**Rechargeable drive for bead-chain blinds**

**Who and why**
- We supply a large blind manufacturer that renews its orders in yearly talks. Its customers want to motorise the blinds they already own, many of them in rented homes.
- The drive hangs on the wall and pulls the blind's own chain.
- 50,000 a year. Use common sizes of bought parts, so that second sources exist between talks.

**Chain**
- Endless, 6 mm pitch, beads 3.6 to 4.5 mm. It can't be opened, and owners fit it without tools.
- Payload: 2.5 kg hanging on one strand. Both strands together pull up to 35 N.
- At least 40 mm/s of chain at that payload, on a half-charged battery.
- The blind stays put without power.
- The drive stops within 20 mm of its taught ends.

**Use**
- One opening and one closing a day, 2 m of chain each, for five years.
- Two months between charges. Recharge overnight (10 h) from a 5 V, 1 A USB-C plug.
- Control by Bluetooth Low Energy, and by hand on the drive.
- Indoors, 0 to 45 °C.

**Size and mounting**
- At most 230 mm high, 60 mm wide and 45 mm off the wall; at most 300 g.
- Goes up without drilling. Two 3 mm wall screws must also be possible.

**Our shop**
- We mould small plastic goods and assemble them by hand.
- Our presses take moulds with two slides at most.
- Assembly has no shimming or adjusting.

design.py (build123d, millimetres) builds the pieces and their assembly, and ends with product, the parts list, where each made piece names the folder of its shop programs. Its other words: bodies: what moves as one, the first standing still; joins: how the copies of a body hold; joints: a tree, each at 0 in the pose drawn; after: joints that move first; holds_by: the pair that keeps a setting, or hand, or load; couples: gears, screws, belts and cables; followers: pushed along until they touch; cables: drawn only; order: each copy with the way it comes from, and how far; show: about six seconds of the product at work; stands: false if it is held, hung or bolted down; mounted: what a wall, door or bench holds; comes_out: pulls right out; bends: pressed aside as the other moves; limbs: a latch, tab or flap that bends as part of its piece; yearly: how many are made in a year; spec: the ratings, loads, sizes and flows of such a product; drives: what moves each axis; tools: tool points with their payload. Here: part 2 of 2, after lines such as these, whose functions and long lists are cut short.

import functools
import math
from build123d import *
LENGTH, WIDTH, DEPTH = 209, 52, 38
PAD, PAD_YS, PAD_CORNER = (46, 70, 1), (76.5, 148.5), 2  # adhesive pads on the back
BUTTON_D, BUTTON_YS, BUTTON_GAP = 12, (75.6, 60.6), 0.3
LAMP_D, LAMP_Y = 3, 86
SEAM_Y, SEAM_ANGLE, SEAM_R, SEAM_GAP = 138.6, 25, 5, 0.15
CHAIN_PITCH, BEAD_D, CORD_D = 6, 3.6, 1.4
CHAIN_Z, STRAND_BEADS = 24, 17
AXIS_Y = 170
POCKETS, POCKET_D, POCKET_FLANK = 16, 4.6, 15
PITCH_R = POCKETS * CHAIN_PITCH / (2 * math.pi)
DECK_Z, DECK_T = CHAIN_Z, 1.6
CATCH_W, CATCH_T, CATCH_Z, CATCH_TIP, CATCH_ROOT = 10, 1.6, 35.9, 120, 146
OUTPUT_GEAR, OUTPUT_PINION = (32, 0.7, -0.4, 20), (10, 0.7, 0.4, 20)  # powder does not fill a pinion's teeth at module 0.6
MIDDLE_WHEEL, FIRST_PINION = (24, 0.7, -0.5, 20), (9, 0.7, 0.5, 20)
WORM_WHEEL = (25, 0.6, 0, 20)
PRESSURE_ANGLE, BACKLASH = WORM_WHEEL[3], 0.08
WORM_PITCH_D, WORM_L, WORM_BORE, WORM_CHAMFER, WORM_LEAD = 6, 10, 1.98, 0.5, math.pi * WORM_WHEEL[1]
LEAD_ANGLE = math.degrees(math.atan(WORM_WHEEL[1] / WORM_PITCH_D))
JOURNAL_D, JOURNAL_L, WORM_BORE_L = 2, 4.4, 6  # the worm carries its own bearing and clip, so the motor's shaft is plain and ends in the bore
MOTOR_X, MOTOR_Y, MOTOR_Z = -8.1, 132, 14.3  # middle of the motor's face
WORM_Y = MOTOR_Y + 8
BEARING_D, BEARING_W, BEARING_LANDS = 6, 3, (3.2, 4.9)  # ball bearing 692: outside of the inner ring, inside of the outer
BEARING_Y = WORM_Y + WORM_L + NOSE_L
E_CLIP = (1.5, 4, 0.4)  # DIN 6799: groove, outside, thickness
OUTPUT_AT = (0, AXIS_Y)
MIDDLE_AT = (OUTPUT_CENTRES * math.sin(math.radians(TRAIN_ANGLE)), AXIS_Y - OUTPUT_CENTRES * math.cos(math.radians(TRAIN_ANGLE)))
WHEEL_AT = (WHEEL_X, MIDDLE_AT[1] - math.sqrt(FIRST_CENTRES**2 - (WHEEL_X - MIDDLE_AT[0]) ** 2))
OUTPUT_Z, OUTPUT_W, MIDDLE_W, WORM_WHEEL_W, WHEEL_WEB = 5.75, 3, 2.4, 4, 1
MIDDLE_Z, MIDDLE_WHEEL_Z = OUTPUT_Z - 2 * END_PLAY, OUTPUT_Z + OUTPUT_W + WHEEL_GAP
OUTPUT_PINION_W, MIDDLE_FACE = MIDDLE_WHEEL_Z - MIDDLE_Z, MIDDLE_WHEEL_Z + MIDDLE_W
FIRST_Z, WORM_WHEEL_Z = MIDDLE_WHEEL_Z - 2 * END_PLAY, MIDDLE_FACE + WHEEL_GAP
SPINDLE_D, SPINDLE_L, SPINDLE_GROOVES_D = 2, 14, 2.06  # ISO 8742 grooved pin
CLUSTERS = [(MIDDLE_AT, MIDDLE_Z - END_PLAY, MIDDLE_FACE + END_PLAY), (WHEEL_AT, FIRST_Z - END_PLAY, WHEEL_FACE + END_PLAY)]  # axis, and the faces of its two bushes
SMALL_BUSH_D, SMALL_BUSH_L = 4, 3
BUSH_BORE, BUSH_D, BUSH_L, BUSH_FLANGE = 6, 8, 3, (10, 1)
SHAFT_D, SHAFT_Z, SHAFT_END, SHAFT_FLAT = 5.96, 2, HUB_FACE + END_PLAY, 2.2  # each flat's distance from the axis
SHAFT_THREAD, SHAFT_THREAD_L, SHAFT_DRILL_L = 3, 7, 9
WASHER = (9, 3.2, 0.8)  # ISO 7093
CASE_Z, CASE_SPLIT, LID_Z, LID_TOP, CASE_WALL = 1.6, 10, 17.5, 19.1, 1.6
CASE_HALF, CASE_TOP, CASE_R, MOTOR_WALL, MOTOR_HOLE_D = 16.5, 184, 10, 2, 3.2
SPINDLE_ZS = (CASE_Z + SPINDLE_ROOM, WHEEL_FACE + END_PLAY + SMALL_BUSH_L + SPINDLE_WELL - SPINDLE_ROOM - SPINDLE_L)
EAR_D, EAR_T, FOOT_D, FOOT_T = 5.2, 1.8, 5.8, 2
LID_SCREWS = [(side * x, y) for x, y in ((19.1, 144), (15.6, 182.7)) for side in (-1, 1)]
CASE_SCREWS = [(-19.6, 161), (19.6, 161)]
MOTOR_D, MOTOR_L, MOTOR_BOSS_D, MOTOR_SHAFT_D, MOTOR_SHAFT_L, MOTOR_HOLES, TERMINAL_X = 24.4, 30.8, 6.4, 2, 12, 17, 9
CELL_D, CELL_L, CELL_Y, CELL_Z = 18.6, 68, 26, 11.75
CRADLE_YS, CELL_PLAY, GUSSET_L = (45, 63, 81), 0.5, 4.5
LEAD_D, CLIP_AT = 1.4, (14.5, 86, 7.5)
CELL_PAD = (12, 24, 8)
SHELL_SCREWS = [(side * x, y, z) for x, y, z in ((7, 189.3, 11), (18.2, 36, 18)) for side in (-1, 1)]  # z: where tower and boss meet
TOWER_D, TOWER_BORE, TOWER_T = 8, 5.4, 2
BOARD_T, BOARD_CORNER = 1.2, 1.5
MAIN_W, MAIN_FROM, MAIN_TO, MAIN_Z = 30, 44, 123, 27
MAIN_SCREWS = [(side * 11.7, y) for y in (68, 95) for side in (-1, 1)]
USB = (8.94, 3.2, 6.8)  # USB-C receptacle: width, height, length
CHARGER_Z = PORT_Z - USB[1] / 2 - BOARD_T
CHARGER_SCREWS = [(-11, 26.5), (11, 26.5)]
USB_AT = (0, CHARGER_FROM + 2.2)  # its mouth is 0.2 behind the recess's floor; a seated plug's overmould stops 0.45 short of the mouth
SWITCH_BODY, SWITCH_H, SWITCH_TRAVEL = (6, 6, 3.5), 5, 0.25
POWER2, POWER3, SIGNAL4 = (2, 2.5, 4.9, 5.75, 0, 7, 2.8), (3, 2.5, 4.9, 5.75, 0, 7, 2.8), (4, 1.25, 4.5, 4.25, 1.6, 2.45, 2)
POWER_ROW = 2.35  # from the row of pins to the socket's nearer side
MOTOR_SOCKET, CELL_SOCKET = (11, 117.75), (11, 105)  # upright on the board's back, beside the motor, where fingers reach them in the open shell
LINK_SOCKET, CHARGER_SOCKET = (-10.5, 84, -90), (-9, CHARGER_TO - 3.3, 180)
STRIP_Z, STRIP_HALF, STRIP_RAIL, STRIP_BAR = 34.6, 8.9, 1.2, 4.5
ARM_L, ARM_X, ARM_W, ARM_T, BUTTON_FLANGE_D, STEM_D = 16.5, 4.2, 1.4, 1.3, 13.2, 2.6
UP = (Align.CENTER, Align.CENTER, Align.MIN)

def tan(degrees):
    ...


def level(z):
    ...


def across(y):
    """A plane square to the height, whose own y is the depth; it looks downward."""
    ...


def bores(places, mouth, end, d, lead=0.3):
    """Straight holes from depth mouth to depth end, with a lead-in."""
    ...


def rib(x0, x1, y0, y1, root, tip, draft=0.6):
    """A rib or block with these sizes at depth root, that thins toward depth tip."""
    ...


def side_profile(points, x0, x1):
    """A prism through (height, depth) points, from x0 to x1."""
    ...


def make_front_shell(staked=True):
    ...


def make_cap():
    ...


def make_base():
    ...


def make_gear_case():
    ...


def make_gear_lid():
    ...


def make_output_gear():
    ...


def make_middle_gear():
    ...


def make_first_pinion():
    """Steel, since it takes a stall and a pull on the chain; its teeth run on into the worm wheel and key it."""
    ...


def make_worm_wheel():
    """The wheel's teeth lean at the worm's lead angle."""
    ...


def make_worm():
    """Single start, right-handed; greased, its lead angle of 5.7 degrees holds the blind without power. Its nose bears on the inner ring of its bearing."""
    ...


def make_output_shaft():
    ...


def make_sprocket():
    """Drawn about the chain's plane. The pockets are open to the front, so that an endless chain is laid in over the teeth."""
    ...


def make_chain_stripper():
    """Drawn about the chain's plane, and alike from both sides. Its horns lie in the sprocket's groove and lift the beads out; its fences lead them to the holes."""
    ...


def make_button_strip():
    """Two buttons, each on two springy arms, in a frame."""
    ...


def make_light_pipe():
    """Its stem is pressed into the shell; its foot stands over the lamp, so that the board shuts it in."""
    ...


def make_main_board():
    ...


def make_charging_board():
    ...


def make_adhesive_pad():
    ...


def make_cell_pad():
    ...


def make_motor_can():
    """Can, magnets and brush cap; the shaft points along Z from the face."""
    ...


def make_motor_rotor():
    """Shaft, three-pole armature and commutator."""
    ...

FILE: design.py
def make_bearing_inner():
    with BuildPart() as ring:
        Cylinder(BEARING_LANDS[0] / 2, BEARING_W, align=UP)
        add(bores([(0, 0)], 1, BEARING_W - 1, BEARING_LANDS[0] + 1, 0))
        Cylinder(JOURNAL_D / 2, BEARING_W, align=UP, mode=Mode.SUBTRACT)
    return ring.part


def make_bearing_outer():
    """With its two shields, which stand back from the faces."""
    with BuildPart() as ring:
        Cylinder(BEARING_D / 2, BEARING_W, align=UP)
        chamfer(ring.edges().filter_by(GeomType.CIRCLE), 0.15)
        for z0, z1, d in ((0, BEARING_W, BEARING_LANDS[0] + 0.04), (0.99, BEARING_W - 0.99, BEARING_LANDS[0] + 1.04), (0, 0.2, BEARING_LANDS[1]), (BEARING_W, BEARING_W - 0.2, BEARING_LANDS[1])):
            add(bores([(0, 0)], z0, z1, d, 0), mode=Mode.SUBTRACT)
    return ring.part


def make_e_clip():
    groove, outside, thick = E_CLIP
    with BuildPart() as clip:
        with BuildSketch():
            Circle(outside / 2)
            Circle(groove / 2, mode=Mode.SUBTRACT)
            Rectangle(outside, 0.85 * groove, align=(Align.MIN, Align.CENTER), mode=Mode.SUBTRACT)
        extrude(amount=thick)
    return clip.part


def make_capacitor():
    """A ceramic disc on two leads that reach the motor's terminals."""
    with BuildPart() as capacitor:
        with Locations((0, 6.5, 0)):
            Cylinder(2.2, 2)
        with BuildSketch():
            with BuildLine():
                Polyline((-TERMINAL_X + 0.45, 0.25), (-TERMINAL_X + 0.45, 6), (TERMINAL_X - 0.45, 6), (TERMINAL_X - 0.45, 0.25))
                offset(amount=0.25, kind=Kind.INTERSECTION)
            make_face()
        extrude(amount=0.25, both=True)
    return capacitor.part


def make_cell():
    with BuildPart() as cell:
        Cylinder(CELL_D / 2, CELL_L, align=UP)
        fillet(cell.edges().filter_by(GeomType.CIRCLE), 0.8)
    return cell.part


def make_bush():
    """The flange's seat is at Z 0."""
    with BuildPart() as bush:
        add(bores([(0, 0)], -BUSH_L, 0, BUSH_D, 0))
        chamfer(bush.edges().sort_by(Axis.Z)[0], 0.3)
        add(bores([(0, 0)], 0, BUSH_FLANGE[1], BUSH_FLANGE[0], 0))
        add(bores([(0, 0)], BUSH_FLANGE[1], -BUSH_L, BUSH_BORE), mode=Mode.SUBTRACT)
    return bush.part


def make_small_bush():
    with BuildPart() as bush:
        Cylinder(SMALL_BUSH_D / 2, SMALL_BUSH_L, align=UP)
        Cylinder(SPINDLE_D / 2 + 0.02, SMALL_BUSH_L, align=UP, mode=Mode.SUBTRACT)
        chamfer(bush.edges().filter_by(GeomType.CIRCLE), 0.2)
    return bush.part


def make_spindle():
    """Smooth at both ends; the grooves in its middle third grip the gear."""
    with BuildPart() as spindle:
        Cylinder(SPINDLE_D / 2, SPINDLE_L, align=UP)
        chamfer(spindle.edges().filter_by(GeomType.CIRCLE), 0.25)
        add(bores([(0, 0)], SPINDLE_L / 3, 2 * SPINDLE_L / 3, SPINDLE_GROOVES_D, 0))
    return spindle.part


def pan_screw(d, length, head_d, head_h, point):
    with BuildPart() as screw:
        with BuildSketch(Plane.XZ):
            tip = (0.1 * d, -length) if point else (0.38 * d, -length)
            Polygon((0, -length), tip, (d / 2, -length + (0.8 if point else 0.12) * d), (d / 2, 0), (head_d / 2, 0), (head_d / 2, 0.5 * head_h), (0.32 * head_d, head_h), (0, head_h), align=None)
        revolve(axis=Axis.Z)
        with BuildSketch(level(head_h)):
            Rectangle(0.5 * head_d, 0.12 * head_d)
            Rectangle(0.12 * head_d, 0.5 * head_d)
        extrude(amount=-0.6 * head_h, mode=Mode.SUBTRACT)
    return screw.part


def make_shell_screw():
    return pan_screw(2.5, 8, 4.8, 2.07, True)


def make_small_screw():
    return pan_screw(2.2, 6.5, 4.2, 1.83, True)


def make_machine_screw():
    return pan_screw(3, 5, 5.6, 2.4, False)


def make_washer():
    with BuildPart() as washer:
        Cylinder(WASHER[0] / 2, WASHER[2], align=UP)
        Cylinder(WASHER[1] / 2, WASHER[2], align=UP, mode=Mode.SUBTRACT)
    return washer.part


def make_switch_body():
    with BuildPart() as body:
        Box(*SWITCH_BODY, align=UP)
        add(bores([(0, 0)], SWITCH_BODY[2], 1.2, 3.6, 0), mode=Mode.SUBTRACT)
        add(bores([(0, 0)], 2.9, 2.4 - SWITCH_TRAVEL, 4.6, 0), mode=Mode.SUBTRACT)
    return body.part


def make_switch_plunger():
    with BuildPart() as plunger:
        add(bores([(0, 0)], 1.6, SWITCH_H, 3.5, 0))
        add(bores([(0, 0)], 2.4, 2.9, 4.4, 0))
    return plunger.part


def make_usb_socket():
    width, height, length = USB
    with BuildPart() as socket:
        with BuildSketch(across(length / 2)):
            with Locations((0, height / 2)):
                SlotOverall(width, height)
        extrude(amount=length)
        with BuildSketch(across(-length / 2)):
            with Locations((0, height / 2)):
                SlotOverall(8.34, 2.56)
                Rectangle(6.7, 0.7, mode=Mode.SUBTRACT)
        extrude(amount=-6.2, mode=Mode.SUBTRACT)
    return socket.part


def plug_body(kind, play=0):
    """A keyed plug in its socket, whose mouth looks along -Y."""
    poles, pitch, margin, height, back, mouth, out = kind
    width = (poles - 1) * pitch + margin - 2
    with BuildPart() as plug:
        with BuildSketch(across(back - 1)):
            with Locations((0, 0.6)):
                Rectangle(width + 2 * play, height - 1.8 + play, align=(Align.CENTER, Align.MIN))
                Rectangle(1.2 + 2 * play, height - 1.2 + play, align=(Align.CENTER, Align.MIN))
        extrude(amount=back - 1 + mouth + out)
        # Detent, which clicks into a window of the socket
        if play:
            add(rib(-0.8, 0.8, 1 - mouth - play, 2.6 - mouth, height - 1, height + 1))
        else:
            add(side_profile([(1 - mouth, height - 0.6), (2.4 - mouth, height - 0.6), (1.3 - mouth, height - 0.25), (1.1 - mouth, height - 0.25)], -0.6, 0.6))
    return plug.part


def socket_body(kind):
    poles, pitch, margin, height, back, mouth, out = kind
    with BuildPart() as socket:
        with Locations((0, (back - mouth) / 2)):
            Box((poles - 1) * pitch + margin, back + mouth, height, align=UP)
        add(plug_body(kind, 0.02), mode=Mode.SUBTRACT)
    return socket.part


def make_motor_socket():
    return socket_body(POWER2)


def make_motor_plug():
    return plug_body(POWER2)


def make_cell_socket():
    return socket_body(POWER3)


def make_cell_plug():
    return plug_body(POWER3)


def make_link_socket():
    return socket_body(SIGNAL4)


def make_link_plug():
    return plug_body(SIGNAL4)


def make_bead_chain():
    """The lower end of the blind's own loop, about the sprocket's centre."""
    top = STRAND_BEADS * CHAIN_PITCH
    with BuildPart() as chain:
        with BuildLine() as path:
            Line((-PITCH_R, top), (-PITCH_R, 0))
            ThreePointArc((-PITCH_R, 0), (0, -PITCH_R), (PITCH_R, 0))
            Line((PITCH_R, 0), (PITCH_R, top))
        with BuildSketch(across(top)):
            with Locations((-PITCH_R, 0)):
                Circle(CORD_D / 2)
        sweep(path=path.line)
        with PolarLocations(PITCH_R, POCKETS // 2 + 1, 180, 180, endpoint=True):
            Sphere(BEAD_D / 2)
        with Locations(*[(side * PITCH_R, (k + 1) * CHAIN_PITCH) for side in (-1, 1) for k in range(STRAND_BEADS)]):
            Sphere(BEAD_D / 2)
    return chain.part


# Places on the wall


def point(x, y, z):
    """Across, height and depth as a point of the product."""
    return [x, -z, y]


def hung(x=0, y=0, z=0, turn=0):
    return Pos(*point(x, y, z)) * Rot(90, 0, 0) * Rot(0, 0, turn)


def meshed(at, turn, gear, other_at, other):
    """The turn of the other gear at which its teeth lie in this gear's gaps."""
    line = math.degrees(math.atan2(other_at[1] - at[1], other_at[0] - at[0]))
    return line + 180 + 180 / other[0] - (turn - line) * gear[0] / other[0]


MIDDLE_TURN = meshed(OUTPUT_AT, 0, OUTPUT_GEAR, MIDDLE_AT, OUTPUT_PINION)
WHEEL_TURN = meshed(MIDDLE_AT, MIDDLE_TURN, MIDDLE_WHEEL, WHEEL_AT, FIRST_PINION)
WORM_TURN = (WORM_WHEEL[0] * (WHEEL_TURN - 180) - 360 * (WHEEL_AT[1] - WORM_Y) / WORM_LEAD) % 360
MAIN_FACE, CHARGER_FACE = MAIN_Z + BOARD_T, CHARGER_Z + BOARD_T
MOTOR_PLACE = Pos(*point(MOTOR_X, MOTOR_Y, MOTOR_Z))
TERMINAL_Y = MOTOR_Y - MOTOR_L - 2
FLIP = Rot(180, 0, 0)

if __name__ == "__main__":
    shell_screw, small_screw, machine_screw = make_shell_screw(), make_small_screw(), make_machine_screw()
    bush, small_bush, spindle, adhesive_pad = make_bush(), make_small_bush(), make_spindle(), make_adhesive_pad()
    switch_body, switch_plunger, link_socket, link_plug = make_switch_body(), make_switch_plunger(), make_link_socket(), make_link_plug()
    on_main = lambda x, y, turn=0: hung(x, y, MAIN_FACE, turn)
    behind_main = lambda x, y: hung(x, y, MAIN_Z, -90) * Rot(90, 0, 0) * Pos(0, 0, -POWER_ROW)
    on_worm_axis = lambda y: Pos(*point(MOTOR_X, y, MOTOR_Z))
    on_charger = lambda x, y, turn=0: hung(x, y, CHARGER_FACE, turn)
    assembly = Compound(children=[
        hung() * make_base(),  # Base-1
        hung() * make_front_shell(),  # Front shell-1
        hung() * make_cap(),  # Cap-1
        hung() * make_button_strip(),  # Button strip-1
        hung(0, LAMP_Y) * make_light_pipe(),  # Light pipe-1
        *[hung(0, y, -PAD[2]) * adhesive_pad for y in PAD_YS],  # Adhesive pad
        hung() * make_gear_case(),  # Gear case-1
        hung() * make_gear_lid(),  # Gear lid-1
        MOTOR_PLACE * make_motor_can(),  # Motor can-1
        MOTOR_PLACE * make_motor_rotor(),  # Motor rotor-1
        on_worm_axis(TERMINAL_Y + 0.5) * Rot(0, 0, 180) * make_capacitor(),  # Capacitor-1
        on_worm_axis(WORM_Y) * Rot(0, 0, WORM_TURN) * make_worm(),  # Worm-1
        on_worm_axis(BEARING_Y) * make_bearing_inner(),  # Bearing inner ring-1
        on_worm_axis(BEARING_Y) * make_bearing_outer(),  # Bearing outer ring-1
        on_worm_axis(BEARING_Y + BEARING_W) * make_e_clip(),  # E-clip-1
        hung(*WHEEL_AT, WORM_WHEEL_Z, WHEEL_TURN) * make_worm_wheel(),  # Worm wheel-1
        hung(*WHEEL_AT, FIRST_Z, WHEEL_TURN) * make_first_pinion(),  # First pinion-1
        hung(*MIDDLE_AT, MIDDLE_Z, MIDDLE_TURN) * make_middle_gear(),  # Middle gear-1
        hung(*OUTPUT_AT, OUTPUT_Z) * make_output_gear(),  # Output gear-1
        hung(*OUTPUT_AT) * make_output_shaft(),  # Output shaft-1
        hung(*OUTPUT_AT, CASE_Z + BUSH_L) * bush,  # Bush-1
        hung(*OUTPUT_AT, LID_Z) * FLIP * bush,  # Bush-2
        *[hung(*at, z) * spindle for at, z in zip((MIDDLE_AT, WHEEL_AT), SPINDLE_ZS)],  # Spindle
        *[hung(*at, z) * small_bush for at, back, front in CLUSTERS for z in (back - SMALL_BUSH_L, front)],  # Small bush
        hung(*OUTPUT_AT, CHAIN_Z) * make_sprocket(),  # Sprocket-1
        hung(0, 0, CHAIN_Z) * make_chain_stripper(),  # Chain stripper-1
        hung(*OUTPUT_AT, SHAFT_END) * make_washer(),  # Washer-1
        *[MOTOR_PLACE * Pos(side * MOTOR_HOLES / 2, 0, MOTOR_WALL) * machine_screw for side in (-1, 1)],  # Machine screw
        hung(*OUTPUT_AT, SHAFT_END + WASHER[2]) * machine_screw,  # Machine screw-3
        *[hung(x, y, z - TOWER_T) * FLIP * shell_screw for x, y, z in SHELL_SCREWS],  # Shell screw
        *[hung(x, y, CASE_SPLIT) * shell_screw for x, y in CASE_SCREWS],  # Shell screw
        *[hung(x, y, CASE_SPLIT + EAR_T) * small_screw for x, y in LID_SCREWS],  # Small screw
        *[hung(x, y, MAIN_Z) * FLIP * small_screw for x, y in MAIN_SCREWS],  # Small screw
        *[hung(x, y, CHARGER_Z) * FLIP * small_screw for x, y in CHARGER_SCREWS],  # Small screw
        Pos(*point(0, CELL_Y, CELL_Z)) * make_cell(),  # Cell-1
        hung(0, CRADLE_YS[1], MAIN_Z - CELL_PAD[2]) * make_cell_pad(),  # Cell pad-1
        hung(0, 0, MAIN_Z) * make_main_board(),  # Main board-1
        hung(0, 0, CHARGER_Z) * make_charging_board(),  # Charging board-1
        *[on_main(0, y) * switch_body for y in BUTTON_YS],  # Switch body
        *[on_main(0, y) * switch_plunger for y in BUTTON_YS],  # Switch plunger
        on_charger(*USB_AT) * make_usb_socket(),  # USB socket-1
        behind_main(*MOTOR_SOCKET) * make_motor_socket(),  # Motor socket-1
        behind_main(*MOTOR_SOCKET) * make_motor_plug(),  # Motor plug-1
        behind_main(*CELL_SOCKET) * make_cell_socket(),  # Cell socket-1
        behind_main(*CELL_SOCKET) * make_cell_plug(),  # Cell plug-1
        *[place * link_socket for place in (on_main(*LINK_SOCKET), on_charger(*CHARGER_SOCKET))],  # Link socket
        *[place * link_plug for place in (on_main(*LINK_SOCKET), on_charger(*CHARGER_SOCKET))],  # Link plug
        hung(*OUTPUT_AT, CHAIN_Z) * make_bead_chain(),  # Bead chain-1
    ])


def wire(d, colour, *stops):
    """A lead through (across, height, depth, direction) stops."""
    return {"d": d, "finish": f"{colour} plastic", "through": [["frame", point(x, y, z), point(*way)] for x, y, z, way in stops]}


def pole(kind, number):
    """How far a plug's wire lies from the plug's middle."""
    return (number - (kind[0] - 1) / 2) * kind[1]


RISE, SINK, LEFT, IN, OUT = (0, 1, 0), (0, -1, 0), (-1, 0, 0), (0, 0, -1), (0, 0, 1)
PLUG_Z = MAIN_Z - POWER2[5] - POWER2[6]


def u_turn(start, end, way):
    """The stops of a half circle that leaves start along way."""
    chord = Vector(end) - Vector(start)
    apex = Vector(start) + chord / 2 + Vector(way) * chord.length / 2
    return [(*start, way), (*apex, tuple(chord.normalized())), (*end, tuple(-Vector(way)))]


def motor_lead(number, colour):
    """From its plug down the right channel in a service loop, up through the clip, and across between cell and motor to a terminal."""
    plug, down, up = MOTOR_SOCKET[1] + pole(POWER2, number), 18.6 + 1.8 * number, CLIP_AT[0] + (0.5 - number) * LEAD_D
    deep, turn, cross, low = 15.6 + 0.4 * number, 68 - 2 * number, 98.2 - 1.5 * number, CLIP_AT[2]
    loop = [(MOTOR_SOCKET[0], plug, PLUG_Z, IN), (15 + number, plug - 3, 11.8 - 0.8 * number, (0.75, -0.66, 0)), (down, 100, deep - 2, (0, -1, 0.15)),
            *u_turn((down, turn, deep), (up, turn, low), SINK), (up, *CLIP_AT[1:], RISE), (up, cross - 6, low, RISE), (up - 6, cross, low + 1.6, (-1, 0, 0.4))]
    if number == 0:
        return wire(LEAD_D, colour, *loop, (MOTOR_X + TERMINAL_X + 0.9, TERMINAL_Y, MOTOR_Z - 0.5, (-1, 0.2, 0.7)))
    return wire(LEAD_D, colour, *loop, (0, cross, 10.2, LEFT), (-10, cross + 0.4, 10, LEFT), (MOTOR_X - TERMINAL_X + 0.9, TERMINAL_Y, MOTOR_Z - 0.5, (-1, 0.3, 0.9)))


def cell_lead(number, colour):
    """From the protection circuit under the sleeve at the cell's lower end up the right channel, long enough to lay the shell aside."""
    angle, r = math.radians(24 - 11 * number), CELL_D / 2 + 0.3
    z, plug, x = CELL_Z + r * math.sin(angle), CELL_SOCKET[1] + pole(POWER3, number), CELL_SOCKET[0] + 1.6 * number
    return wire(LEAD_D, colour, (r * math.cos(angle), CELL_Y + 3, z, (0.4, 1, 0)), (12, 46, z, RISE), (x, 80, 13 - 0.4 * number, RISE),
                (x, plug - 4.8 - 0.6 * number, PLUG_Z - 4.8 - 0.4 * number, RISE), (CELL_SOCKET[0], plug, PLUG_Z, OUT))


def link_lead(number, colour):
    """Round the main board's left edge and down behind it to the charging board."""
    reach = SIGNAL4[5] + SIGNAL4[6]
    x, y, edge, low = CHARGER_SOCKET[0] + pole(SIGNAL4, number), LINK_SOCKET[1] + pole(SIGNAL4, number), LINK_SOCKET[0] - reach, MAIN_Z - 3.6
    return wire(0.9, colour, *u_turn((edge, y, MAIN_FACE + 1.8), (edge, y, low), LEFT), (x, y - x + edge, low, SINK), (x, 58, low, SINK), (x, CHARGER_SOCKET[1] + reach, CHARGER_FACE + 1.8, SINK))


def copies(name, first, last):
    return [f"{name}-{k}" for k in range(first, last + 1)]


def put(names, way=None, travel=45, **more):
    return {"put": names if isinstance(names, list) else [names], **({"from": way, "travel": travel} if way else {}), **more}


def made(folder, material, finish, **more):
    return {"folder": folder, "material": material, "finish": finish, **more}


def bought(name, material, finish, grams, **more):
    return {"bought": name, "material": material, "finish": finish, "grams": grams, **more}


FRONT, BACK, ABOVE, BELOW = [0, -1, 0], [0, 1, 0], [0, 0, 1], [0, 0, -1]
WHITE = "#f1f0ed plastic"
MOTOR = "brushed DC motor, 370 size, 3.7 V 6.2 mN m at 7000 rpm, plain shaft 2 x 12, 0.6 end play"
BEARING, SWITCH = "ball bearing 692ZZ, 2 x 6 x 3", "tactile switch PTS645SK50SMTR92, 6 x 6 x 5, 260 gf"
RATIO = WORM_WHEEL[0] * MIDDLE_WHEEL[0] / FIRST_PINION[0] * OUTPUT_GEAR[0] / OUTPUT_PINION[0]
# All meshes run in grease: 48% at the worm, 90% at each spur pair and 96% at the output bushes. The worm's thrust, 8 N under the
# payload and 14 N at a stall, goes into its ball bearing; the rotor floats in the middle of its end play.
GREASED = 0.1
WORM_EFFICIENCY = tan(LEAD_ANGLE) / tan(LEAD_ANGLE + math.degrees(math.atan(GREASED / math.cos(math.radians(PRESSURE_ANGLE)))))
EFFICIENCY = WORM_EFFICIENCY * 0.9 * 0.9 * 0.96
# Motor: N m an ampere, idle and rated current. A comparator chops at 0.2 V across the shunt. Ohms: winding, bridge with fuse, shunt, and cell with leads.
VOLTS, MOTOR_KT, IDLE_AMPS, RATED_AMPS, SHUNT_OHMS, PAYLOAD_KG = 3.7, 0.00395, 0.24, 1.8, 0.082, 2.5
LIMIT_AMPS, LOOP_OHMS = 0.2 / SHUNT_OHMS, 0.45 + 0.05 + SHUNT_OHMS + 0.12
TORQUE_PER_AMP = MOTOR_KT * RATIO * EFFICIENCY
RATED, PEAK = (round((amps - IDLE_AMPS) * TORQUE_PER_AMP, 2) for amps in (RATED_AMPS, LIMIT_AMPS))
# Lifting the payload takes 1.4 A, at 49 mm of chain a second
LIFT_AMPS = IDLE_AMPS + PAYLOAD_KG * 9.81 * PITCH_R / 1000 / TORQUE_PER_AMP
SPEED = round(math.degrees((VOLTS - LIFT_AMPS * LOOP_OHMS) / MOTOR_KT) / RATIO)
# A button sinks until its switch bottoms, so its arms take up the tolerances; its range is the switch's own travel
PRESS_ANGLE, CATCH_ANGLE, CAP_TRAVEL = round(math.degrees(SWITCH_TRAVEL / ARM_L), 2), 5, 62
BUTTONS = list(zip(("up", "down"), BUTTON_YS, (1, -1), (1, 2)))

product = {
    "name": "Rechargeable bead-chain blind drive",
    "yearly": 50000,
    "pieces": {
        "Base": made("base", "ABS", WHITE),
        "Front shell": made("front_shell", "ABS", WHITE, set=True),
        "Cap": made("cap", "ABS", WHITE),
        "Button strip": made("button_strip", "ABS", WHITE),
        "Light pipe": made("light_pipe", "PC", "#7d7c78 plastic"),
        "Sprocket": made("sprocket", "acetal (POM)", "white plastic"),
        "Chain stripper": made("chain_stripper", "PA6", "white plastic"),
        "Gear case": made("gear_case", "PA6-GF30", "black plastic"),
        "Gear lid": made("gear_lid", "PA6-GF30", "black plastic"),
        "Worm": made("worm", "brass C360", "brass"),
        "Worm wheel": made("worm_wheel", "acetal (POM)", "white plastic"),
        "First pinion": made("first_pinion", "sintered steel", "steel"),
        "Middle gear": made("middle_gear", "sintered steel", "steel"),
        "Output gear": made("output_gear", "sintered steel", "steel"),
        "Output shaft": made("output_shaft", "free-cutting steel 11SMnPb30", "steel",
                             threads=[{"male": False, "d": SHAFT_THREAD, "pitch": 0.5, "from": [0, 0, SHAFT_END], "to": [0, 0, SHAFT_END - SHAFT_THREAD_L]}]),
        "Main board": made("main_board", "FR4", "green plastic"),
        "Charging board": made("charging_board", "FR4", "green plastic"),
        "Adhesive pad": made("adhesive_pad", "foam", "white plastic"),
        "Cell pad": made("cell_pad", "foam", "dark grey plastic"),
        "Motor can": bought(MOTOR, "steel", "zinc steel", 42,
                            threads=[{"male": False, "d": 3, "pitch": 0.5, "from": [side * MOTOR_HOLES / 2, 0, 0], "to": [side * MOTOR_HOLES / 2, 0, -3.8]} for side in (-1, 1)]),
        "Motor rotor": bought(MOTOR, "steel", "steel", 15.7),
        "Bearing inner ring": bought(BEARING, "bearing steel 100Cr6", "steel", 0.12),
        "Bearing outer ring": bought(BEARING, "bearing steel 100Cr6", "steel", 0.26),
        "E-clip": {"bought": f"DIN6799 {E_CLIP[0]}"},
        "Capacitor": bought("ceramic disc capacitor 100 nF 50 V", "ceramic", "#c8782a plastic", 0.2),
        "Cell": bought("lithium-ion cell 18650, 3.7 V 3000 mAh, with protection circuit and 10k thermistor", "steel", "#2f6fb5 plastic", 48),
        "Bush": bought("flanged sintered bronze bush 6 x 8 x 4, oiled", "sintered bronze", "bronze", 0.8),
        "Small bush": bought("sintered bronze bush 2 x 4 x 3, oiled", "sintered bronze", "bronze", 0.2),
        "Spindle": bought(f"grooved pin ISO 8742 {SPINDLE_D} x {SPINDLE_L}", "steel", "steel", 0.35),
        "Washer": bought("ISO 7093 large washer M3", "steel", "zinc steel", 0.35),
        "Machine screw": {"bought": "ISO7045 M3x5"},  # bought with a locking patch on its thread
        "Shell screw": {"bought": "TAPPING 2.5x8"},
        "Small screw": {"bought": "TAPPING 2.2x6.5"},
        "Switch body": bought(SWITCH, "PA6", "black plastic", 0.2),
        "Switch plunger": bought(SWITCH, "PA6", "black plastic", 0.05),
        "USB socket": bought("USB-C receptacle GCT USB4125, 5 V 3 A", "stainless steel 304", "stainless steel", 0.8),
        "Motor socket": bought("JST XH socket B2B-XH-A, 3 A", "PA6", "#e8e0c8 plastic", 0.3),
        "Motor plug": bought("JST XH keyed plug XHP-2", "PA6", "white plastic", 0.2),
        "Cell socket": bought("JST XH socket B3B-XH-A, 3 A", "PA6", "#e8e0c8 plastic", 0.4),
        "Cell plug": bought("JST XH keyed plug XHP-3", "PA6", "white plastic", 0.25),
        "Link socket": bought("JST GH socket SM04B-GHS-TB", "PA6", "#e8e0c8 plastic", 0.2),
        "Link plug": bought("JST GH keyed plug GHR-04V-S", "PA6", "white plastic", 0.1),
        "Bead chain": bought("the blind's bead chain, 6 mm pitch, beads on a cord", "acetal (POM)", WHITE, 1.7, prop=True, flexible=True),  # cut off short of the blind
    },
    "bodies": {
        "frame": ["Base-1"],
        "sprocket": ["Sprocket-1", "Output shaft-1", "Output gear-1", "Washer-1", "Machine screw-3"],
        "middle gear": ["Middle gear-1", "Spindle-1"],
        "worm wheel": ["Worm wheel-1", "First pinion-1", "Spindle-2"],
        "rotor": ["Motor rotor-1", "Worm-1", "Bearing inner ring-1", "E-clip-1"],
        "cap": ["Cap-1"],
        **{f"{name} plunger": [f"Switch plunger-{k}"] for name, y, way, k in BUTTONS},
    },
    "joins": [
        ["Worm-1", "Motor rotor-1", "press"],
        ["E-clip-1", "Worm-1", "snap"],
        ["Worm wheel-1", "First pinion-1", "press"],
        ["Chain stripper-1", "Front shell-1", "press"],
        ["Output gear-1", "Output shaft-1", "press"],
        ["Bush-1", "Gear case-1", "press"],
        ["Bush-2", "Gear lid-1", "press"],
        *[[f"Small bush-{k}", "Gear case-1", "press"] for k in (1, 3)],
        *[[f"Small bush-{k}", "Gear lid-1", "press"] for k in (2, 4)],
        ["Spindle-1", "Middle gear-1", "press"],
        ["Spindle-2", "First pinion-1", "press"],
        ["Light pipe-1", "Front shell-1", "press"],
        ["Front shell-1", "Button strip-1", "stake"],
        *[[name, "Base-1", "glue"] for name in copies("Adhesive pad", 1, 2)],
        ["Cell pad-1", "Main board-1", "glue"],
        ["Capacitor-1", "Motor can-1", "solder"],
        *[[name, "Main board-1", "solder"] for name in ("Switch body-1", "Switch body-2", "Motor socket-1", "Cell socket-1", "Link socket-1")],
        *[[name, "Charging board-1", "solder"] for name in ("USB socket-1", "Link socket-2")],
        *[[f"{name} plug-{k}", f"{name} socket-{k}", "snap"] for name, k in (("Motor", 1), ("Cell", 1), ("Link", 1), ("Link", 2))],
    ],
    "joints": [
        {"name": "sprocket", "type": "hinge", "on": "frame", "moves": "sprocket", "at": point(*OUTPUT_AT, CHAIN_Z), "axis": FRONT},
        {"name": "middle gear", "type": "hinge", "on": "frame", "moves": "middle gear", "at": point(*MIDDLE_AT, MIDDLE_Z + OUTPUT_PINION_W), "axis": FRONT},
        {"name": "worm wheel", "type": "hinge", "on": "frame", "moves": "worm wheel", "at": point(*WHEEL_AT, MOTOR_Z), "axis": FRONT},
        {"name": "rotor", "type": "hinge", "on": "frame", "moves": "rotor", "at": point(MOTOR_X, MOTOR_Y, MOTOR_Z), "axis": ABOVE},
        {"name": "cap", "type": "slide", "on": "frame", "moves": "cap", "at": point(0, AXIS_Y, DECK_Z), "axis": ABOVE, "range": [0, CAP_TRAVEL],
         "comes_out": True, "after": {"catch": CATCH_ANGLE}, "holds_by": "hand"},  # shut, its catch holds it; the hand carries it only on its way off
        *[{"name": f"{name} switch", "type": "slide", "on": "frame", "moves": f"{name} plunger", "at": point(0, y, MAIN_FACE + SWITCH_BODY[2]), "axis": BACK, "range": [0, SWITCH_TRAVEL]} for name, y, way, k in BUTTONS],
    ],
    "limbs": [
        {"name": "catch", "of": "Cap-1", "box": [[-CATCH_W, CATCH_TIP - 1, CATCH_Z - 3], [CATCH_W, SEAM_Y, DEPTH]], "at": point(0, SEAM_Y, CATCH_Z - CATCH_T / 2), "axis": [1, 0, 0], "range": [0, CATCH_ANGLE]},
        *[{"name": f"{name} button", "of": "Button strip-1", "box": [[-7, min(y - way * 7, y + way * (ARM_L - 1)), MAIN_FACE], [7, max(y - way * 7, y + way * (ARM_L - 1)), DEPTH + 1]],
           "at": point(0, y + way * (ARM_L - 1), STRIP_Z + ARM_T / 2), "axis": [way, 0, 0], "range": [0, PRESS_ANGLE]} for name, y, way, k in BUTTONS],
    ],
    "followers": [{"joint": f"{name} switch", "between": [f"Switch plunger-{k}", f"{name} button"], "toward": -1} for name, y, way, k in BUTTONS],
    "couples": [
        {"follows": "middle gear", "drive": "sprocket", "ratio": -OUTPUT_GEAR[0] / OUTPUT_PINION[0], "between": ["Middle gear-1", "Output gear-1"]},
        {"follows": "worm wheel", "drive": "middle gear", "ratio": -MIDDLE_WHEEL[0] / FIRST_PINION[0], "between": ["First pinion-1", "Middle gear-1"]},
        {"follows": "rotor", "drive": "worm wheel", "ratio": WORM_WHEEL[0], "between": ["Worm-1", "Worm wheel-1"]},
    ],
    "bends": [["Bead chain-1", "Sprocket-1"]],
    "drives": [{"joint": "sprocket", "by": ["Motor can-1", "Motor rotor-1"], "rated": RATED, "peak": PEAK, "speed": SPEED}],
    "tools": [{"on": "Sprocket-1", "at": point(PITCH_R, AXIS_Y, CHAIN_Z), "payload_kg": PAYLOAD_KG}],
    # Rails: VBUS, 5 V 1 A from the USB-C socket, feeds the charger (0.5 A). VBAT, 3.7 V and 2.4 A at most from the protected cell and a 3 A fuse, feeds the motor bridge
    # and the regulator. +3V0, 20 mA from the regulator, feeds the radio module and the lamp.
    # Motor: a four-MOSFET bridge, 4 A, by the two motor leads. Logic gates give each leg its dead time, and a comparator holds the cell's current to 2.4 A whatever the module
    # does. The module, under its watchdog, ramps the motor up and down, and stops it at either button or when the shunt shows a stall; in a reset the bridge brakes.
    # Cell: plus, thermistor and minus by the three cell leads. Charger: VBAT, thermistor, status and ground by the four link leads.
    "cables": [
        *[motor_lead(k, colour) for k, colour in enumerate(("red", "black"))],
        *[cell_lead(k, colour) for k, colour in enumerate(("red", "white", "black"))],
        *[link_lead(k, colour) for k, colour in enumerate(("black", "yellow", "white", "red"))],
    ],
    "order": [
        {"group": "motor", "steps": [
            put(["Motor can-1", "Motor rotor-1"]),
            put("Worm-1", ABOVE, 20),
            put(["Bearing inner ring-1", "Bearing outer ring-1"], ABOVE, 10),
            put("E-clip-1", [-1, 0, 0], 10),
            put("Capacitor-1", BELOW, 10)]},
        {"group": "wheel", "steps": [put("First pinion-1"), put("Spindle-2", BACK, 15), put("Worm wheel-1", FRONT, 10)]},
        {"group": "output", "steps": [put("Output shaft-1"), put("Output gear-1", BACK, 12)]},
        {"group": "middle", "steps": [put("Middle gear-1"), put("Spindle-1", BACK, 15)]},
        {"group": "lid", "steps": [put("Gear lid-1"), put(["Bush-2", "Small bush-2", "Small bush-4"], BACK, 15)]},
        {"group": "gearmotor", "steps": [
            put("Gear case-1"),
            put(["Bush-1", "Small bush-1", "Small bush-3"], FRONT, 20),
            put("@motor", FRONT, 25),
            put(copies("Machine screw", 1, 2), ABOVE, 50),
            put("@output", FRONT, 30),
            put("@middle", FRONT, 30),
            put("@wheel", FRONT, 25),
            # The worm and all teeth get 1.5 g of PTFE-filled synthetic gear grease, NLGI 2, safe for plastics, before the lid shuts it in
            put("@lid", FRONT, 25),
            put(copies("Small screw", 1, 4), FRONT, 25)]},
        {"group": "main board", "steps": [
            put("Main board-1"),
            *[put([f"Switch body-{k}", f"Switch plunger-{k}"], FRONT, 10) for k in (1, 2)],
            put("Link socket-1", FRONT, 10),
            put(["Motor socket-1", "Cell socket-1"], BACK, 10),
            put("Link plug-1", [-1, 0, 0], 10),
            put("Cell pad-1", BACK, 10)]},
        {"group": "charger", "steps": [put("Charging board-1"), put(["USB socket-1", "Link socket-2"], FRONT, 10), put("Link plug-2", ABOVE, 10)]},

        {"group": "front", "steps": [
            put("Front shell-1"),
            put("Light pipe-1", BACK),
            put("Button strip-1", BACK),
            put("@charger", path=[[0, 0, 2], [0, 40, 0]]),
            put(copies("Small screw", 9, 10), BACK),
            put("@main board", BACK),
            put(copies("Small screw", 5, 8), BACK),
            # These two are plugged in just before the shell is closed, while it lies beside the base on the slack of their leads
            *[put(name, BACK) for name in ("Motor plug-1", "Cell plug-1")]]},
        put("Base-1"),
        put("@gearmotor", FRONT, 30),
        put(copies("Shell screw", 5, 6), FRONT, 30),
        put("Cell-1", FRONT, 30),
        put("@front", FRONT),
        put(copies("Shell screw", 1, 4), BACK, 30),
        {"group": "chain wheel", "steps": [put("Sprocket-1"), put("Chain stripper-1", ABOVE, 15)]},
        put("@chain wheel", FRONT, 25),
        put("Washer-1", FRONT, 20),
        put("Machine screw-3", FRONT, 20),
        put(copies("Adhesive pad", 1, 2), BACK, 10),
        put("Bead chain-1", in_place="threaded"),  # by the owner, on the wall: the slack loop is laid round the teeth and drawn up into the groove
        put("Cap-1", path=[[0, 0, CAP_TRAVEL], [0, -20, 0]]),
    ],
    "show": [
        {"move": {"catch": CATCH_ANGLE}, "seconds": 0.2},
        {"move": {"cap": CAP_TRAVEL}, "seconds": 0.8},
        {"move": {"up button": PRESS_ANGLE}, "light": True, "seconds": 0.2},
        {"move": {"sprocket": 360, "up button": 0}, "seconds": 1.7, "steady": True},
        {"move": {"down button": PRESS_ANGLE}, "seconds": 0.2},
        {"move": {"sprocket": 0, "down button": 0}, "seconds": 1.7, "steady": True},
        {"move": {"cap": 0}, "seconds": 0.8},
        {"move": {"catch": 0}, "seconds": 0.2},
    ],
    "stands": False,
    # The pads bear 5.4 kPa while the motor lifts and under 1 kPa at rest; for a blind without a clutch the tabs take two wall screws
    "mounted": copies("Adhesive pad", 1, 2),
    "spec": {"grams": 256, "size": [WIDTH, DEPTH + PAD[2], None], "volts": VOLTS, "watts": round(VOLTS * RATED_AMPS, 1),
             "loads": [{"joint": "sprocket", "newton_metres": 0.42}, {"on": "Sprocket-1", "newtons": 35, "way": ABOVE, "at": point(0, AXIS_Y - PITCH_R, CHAIN_Z)}]},
}
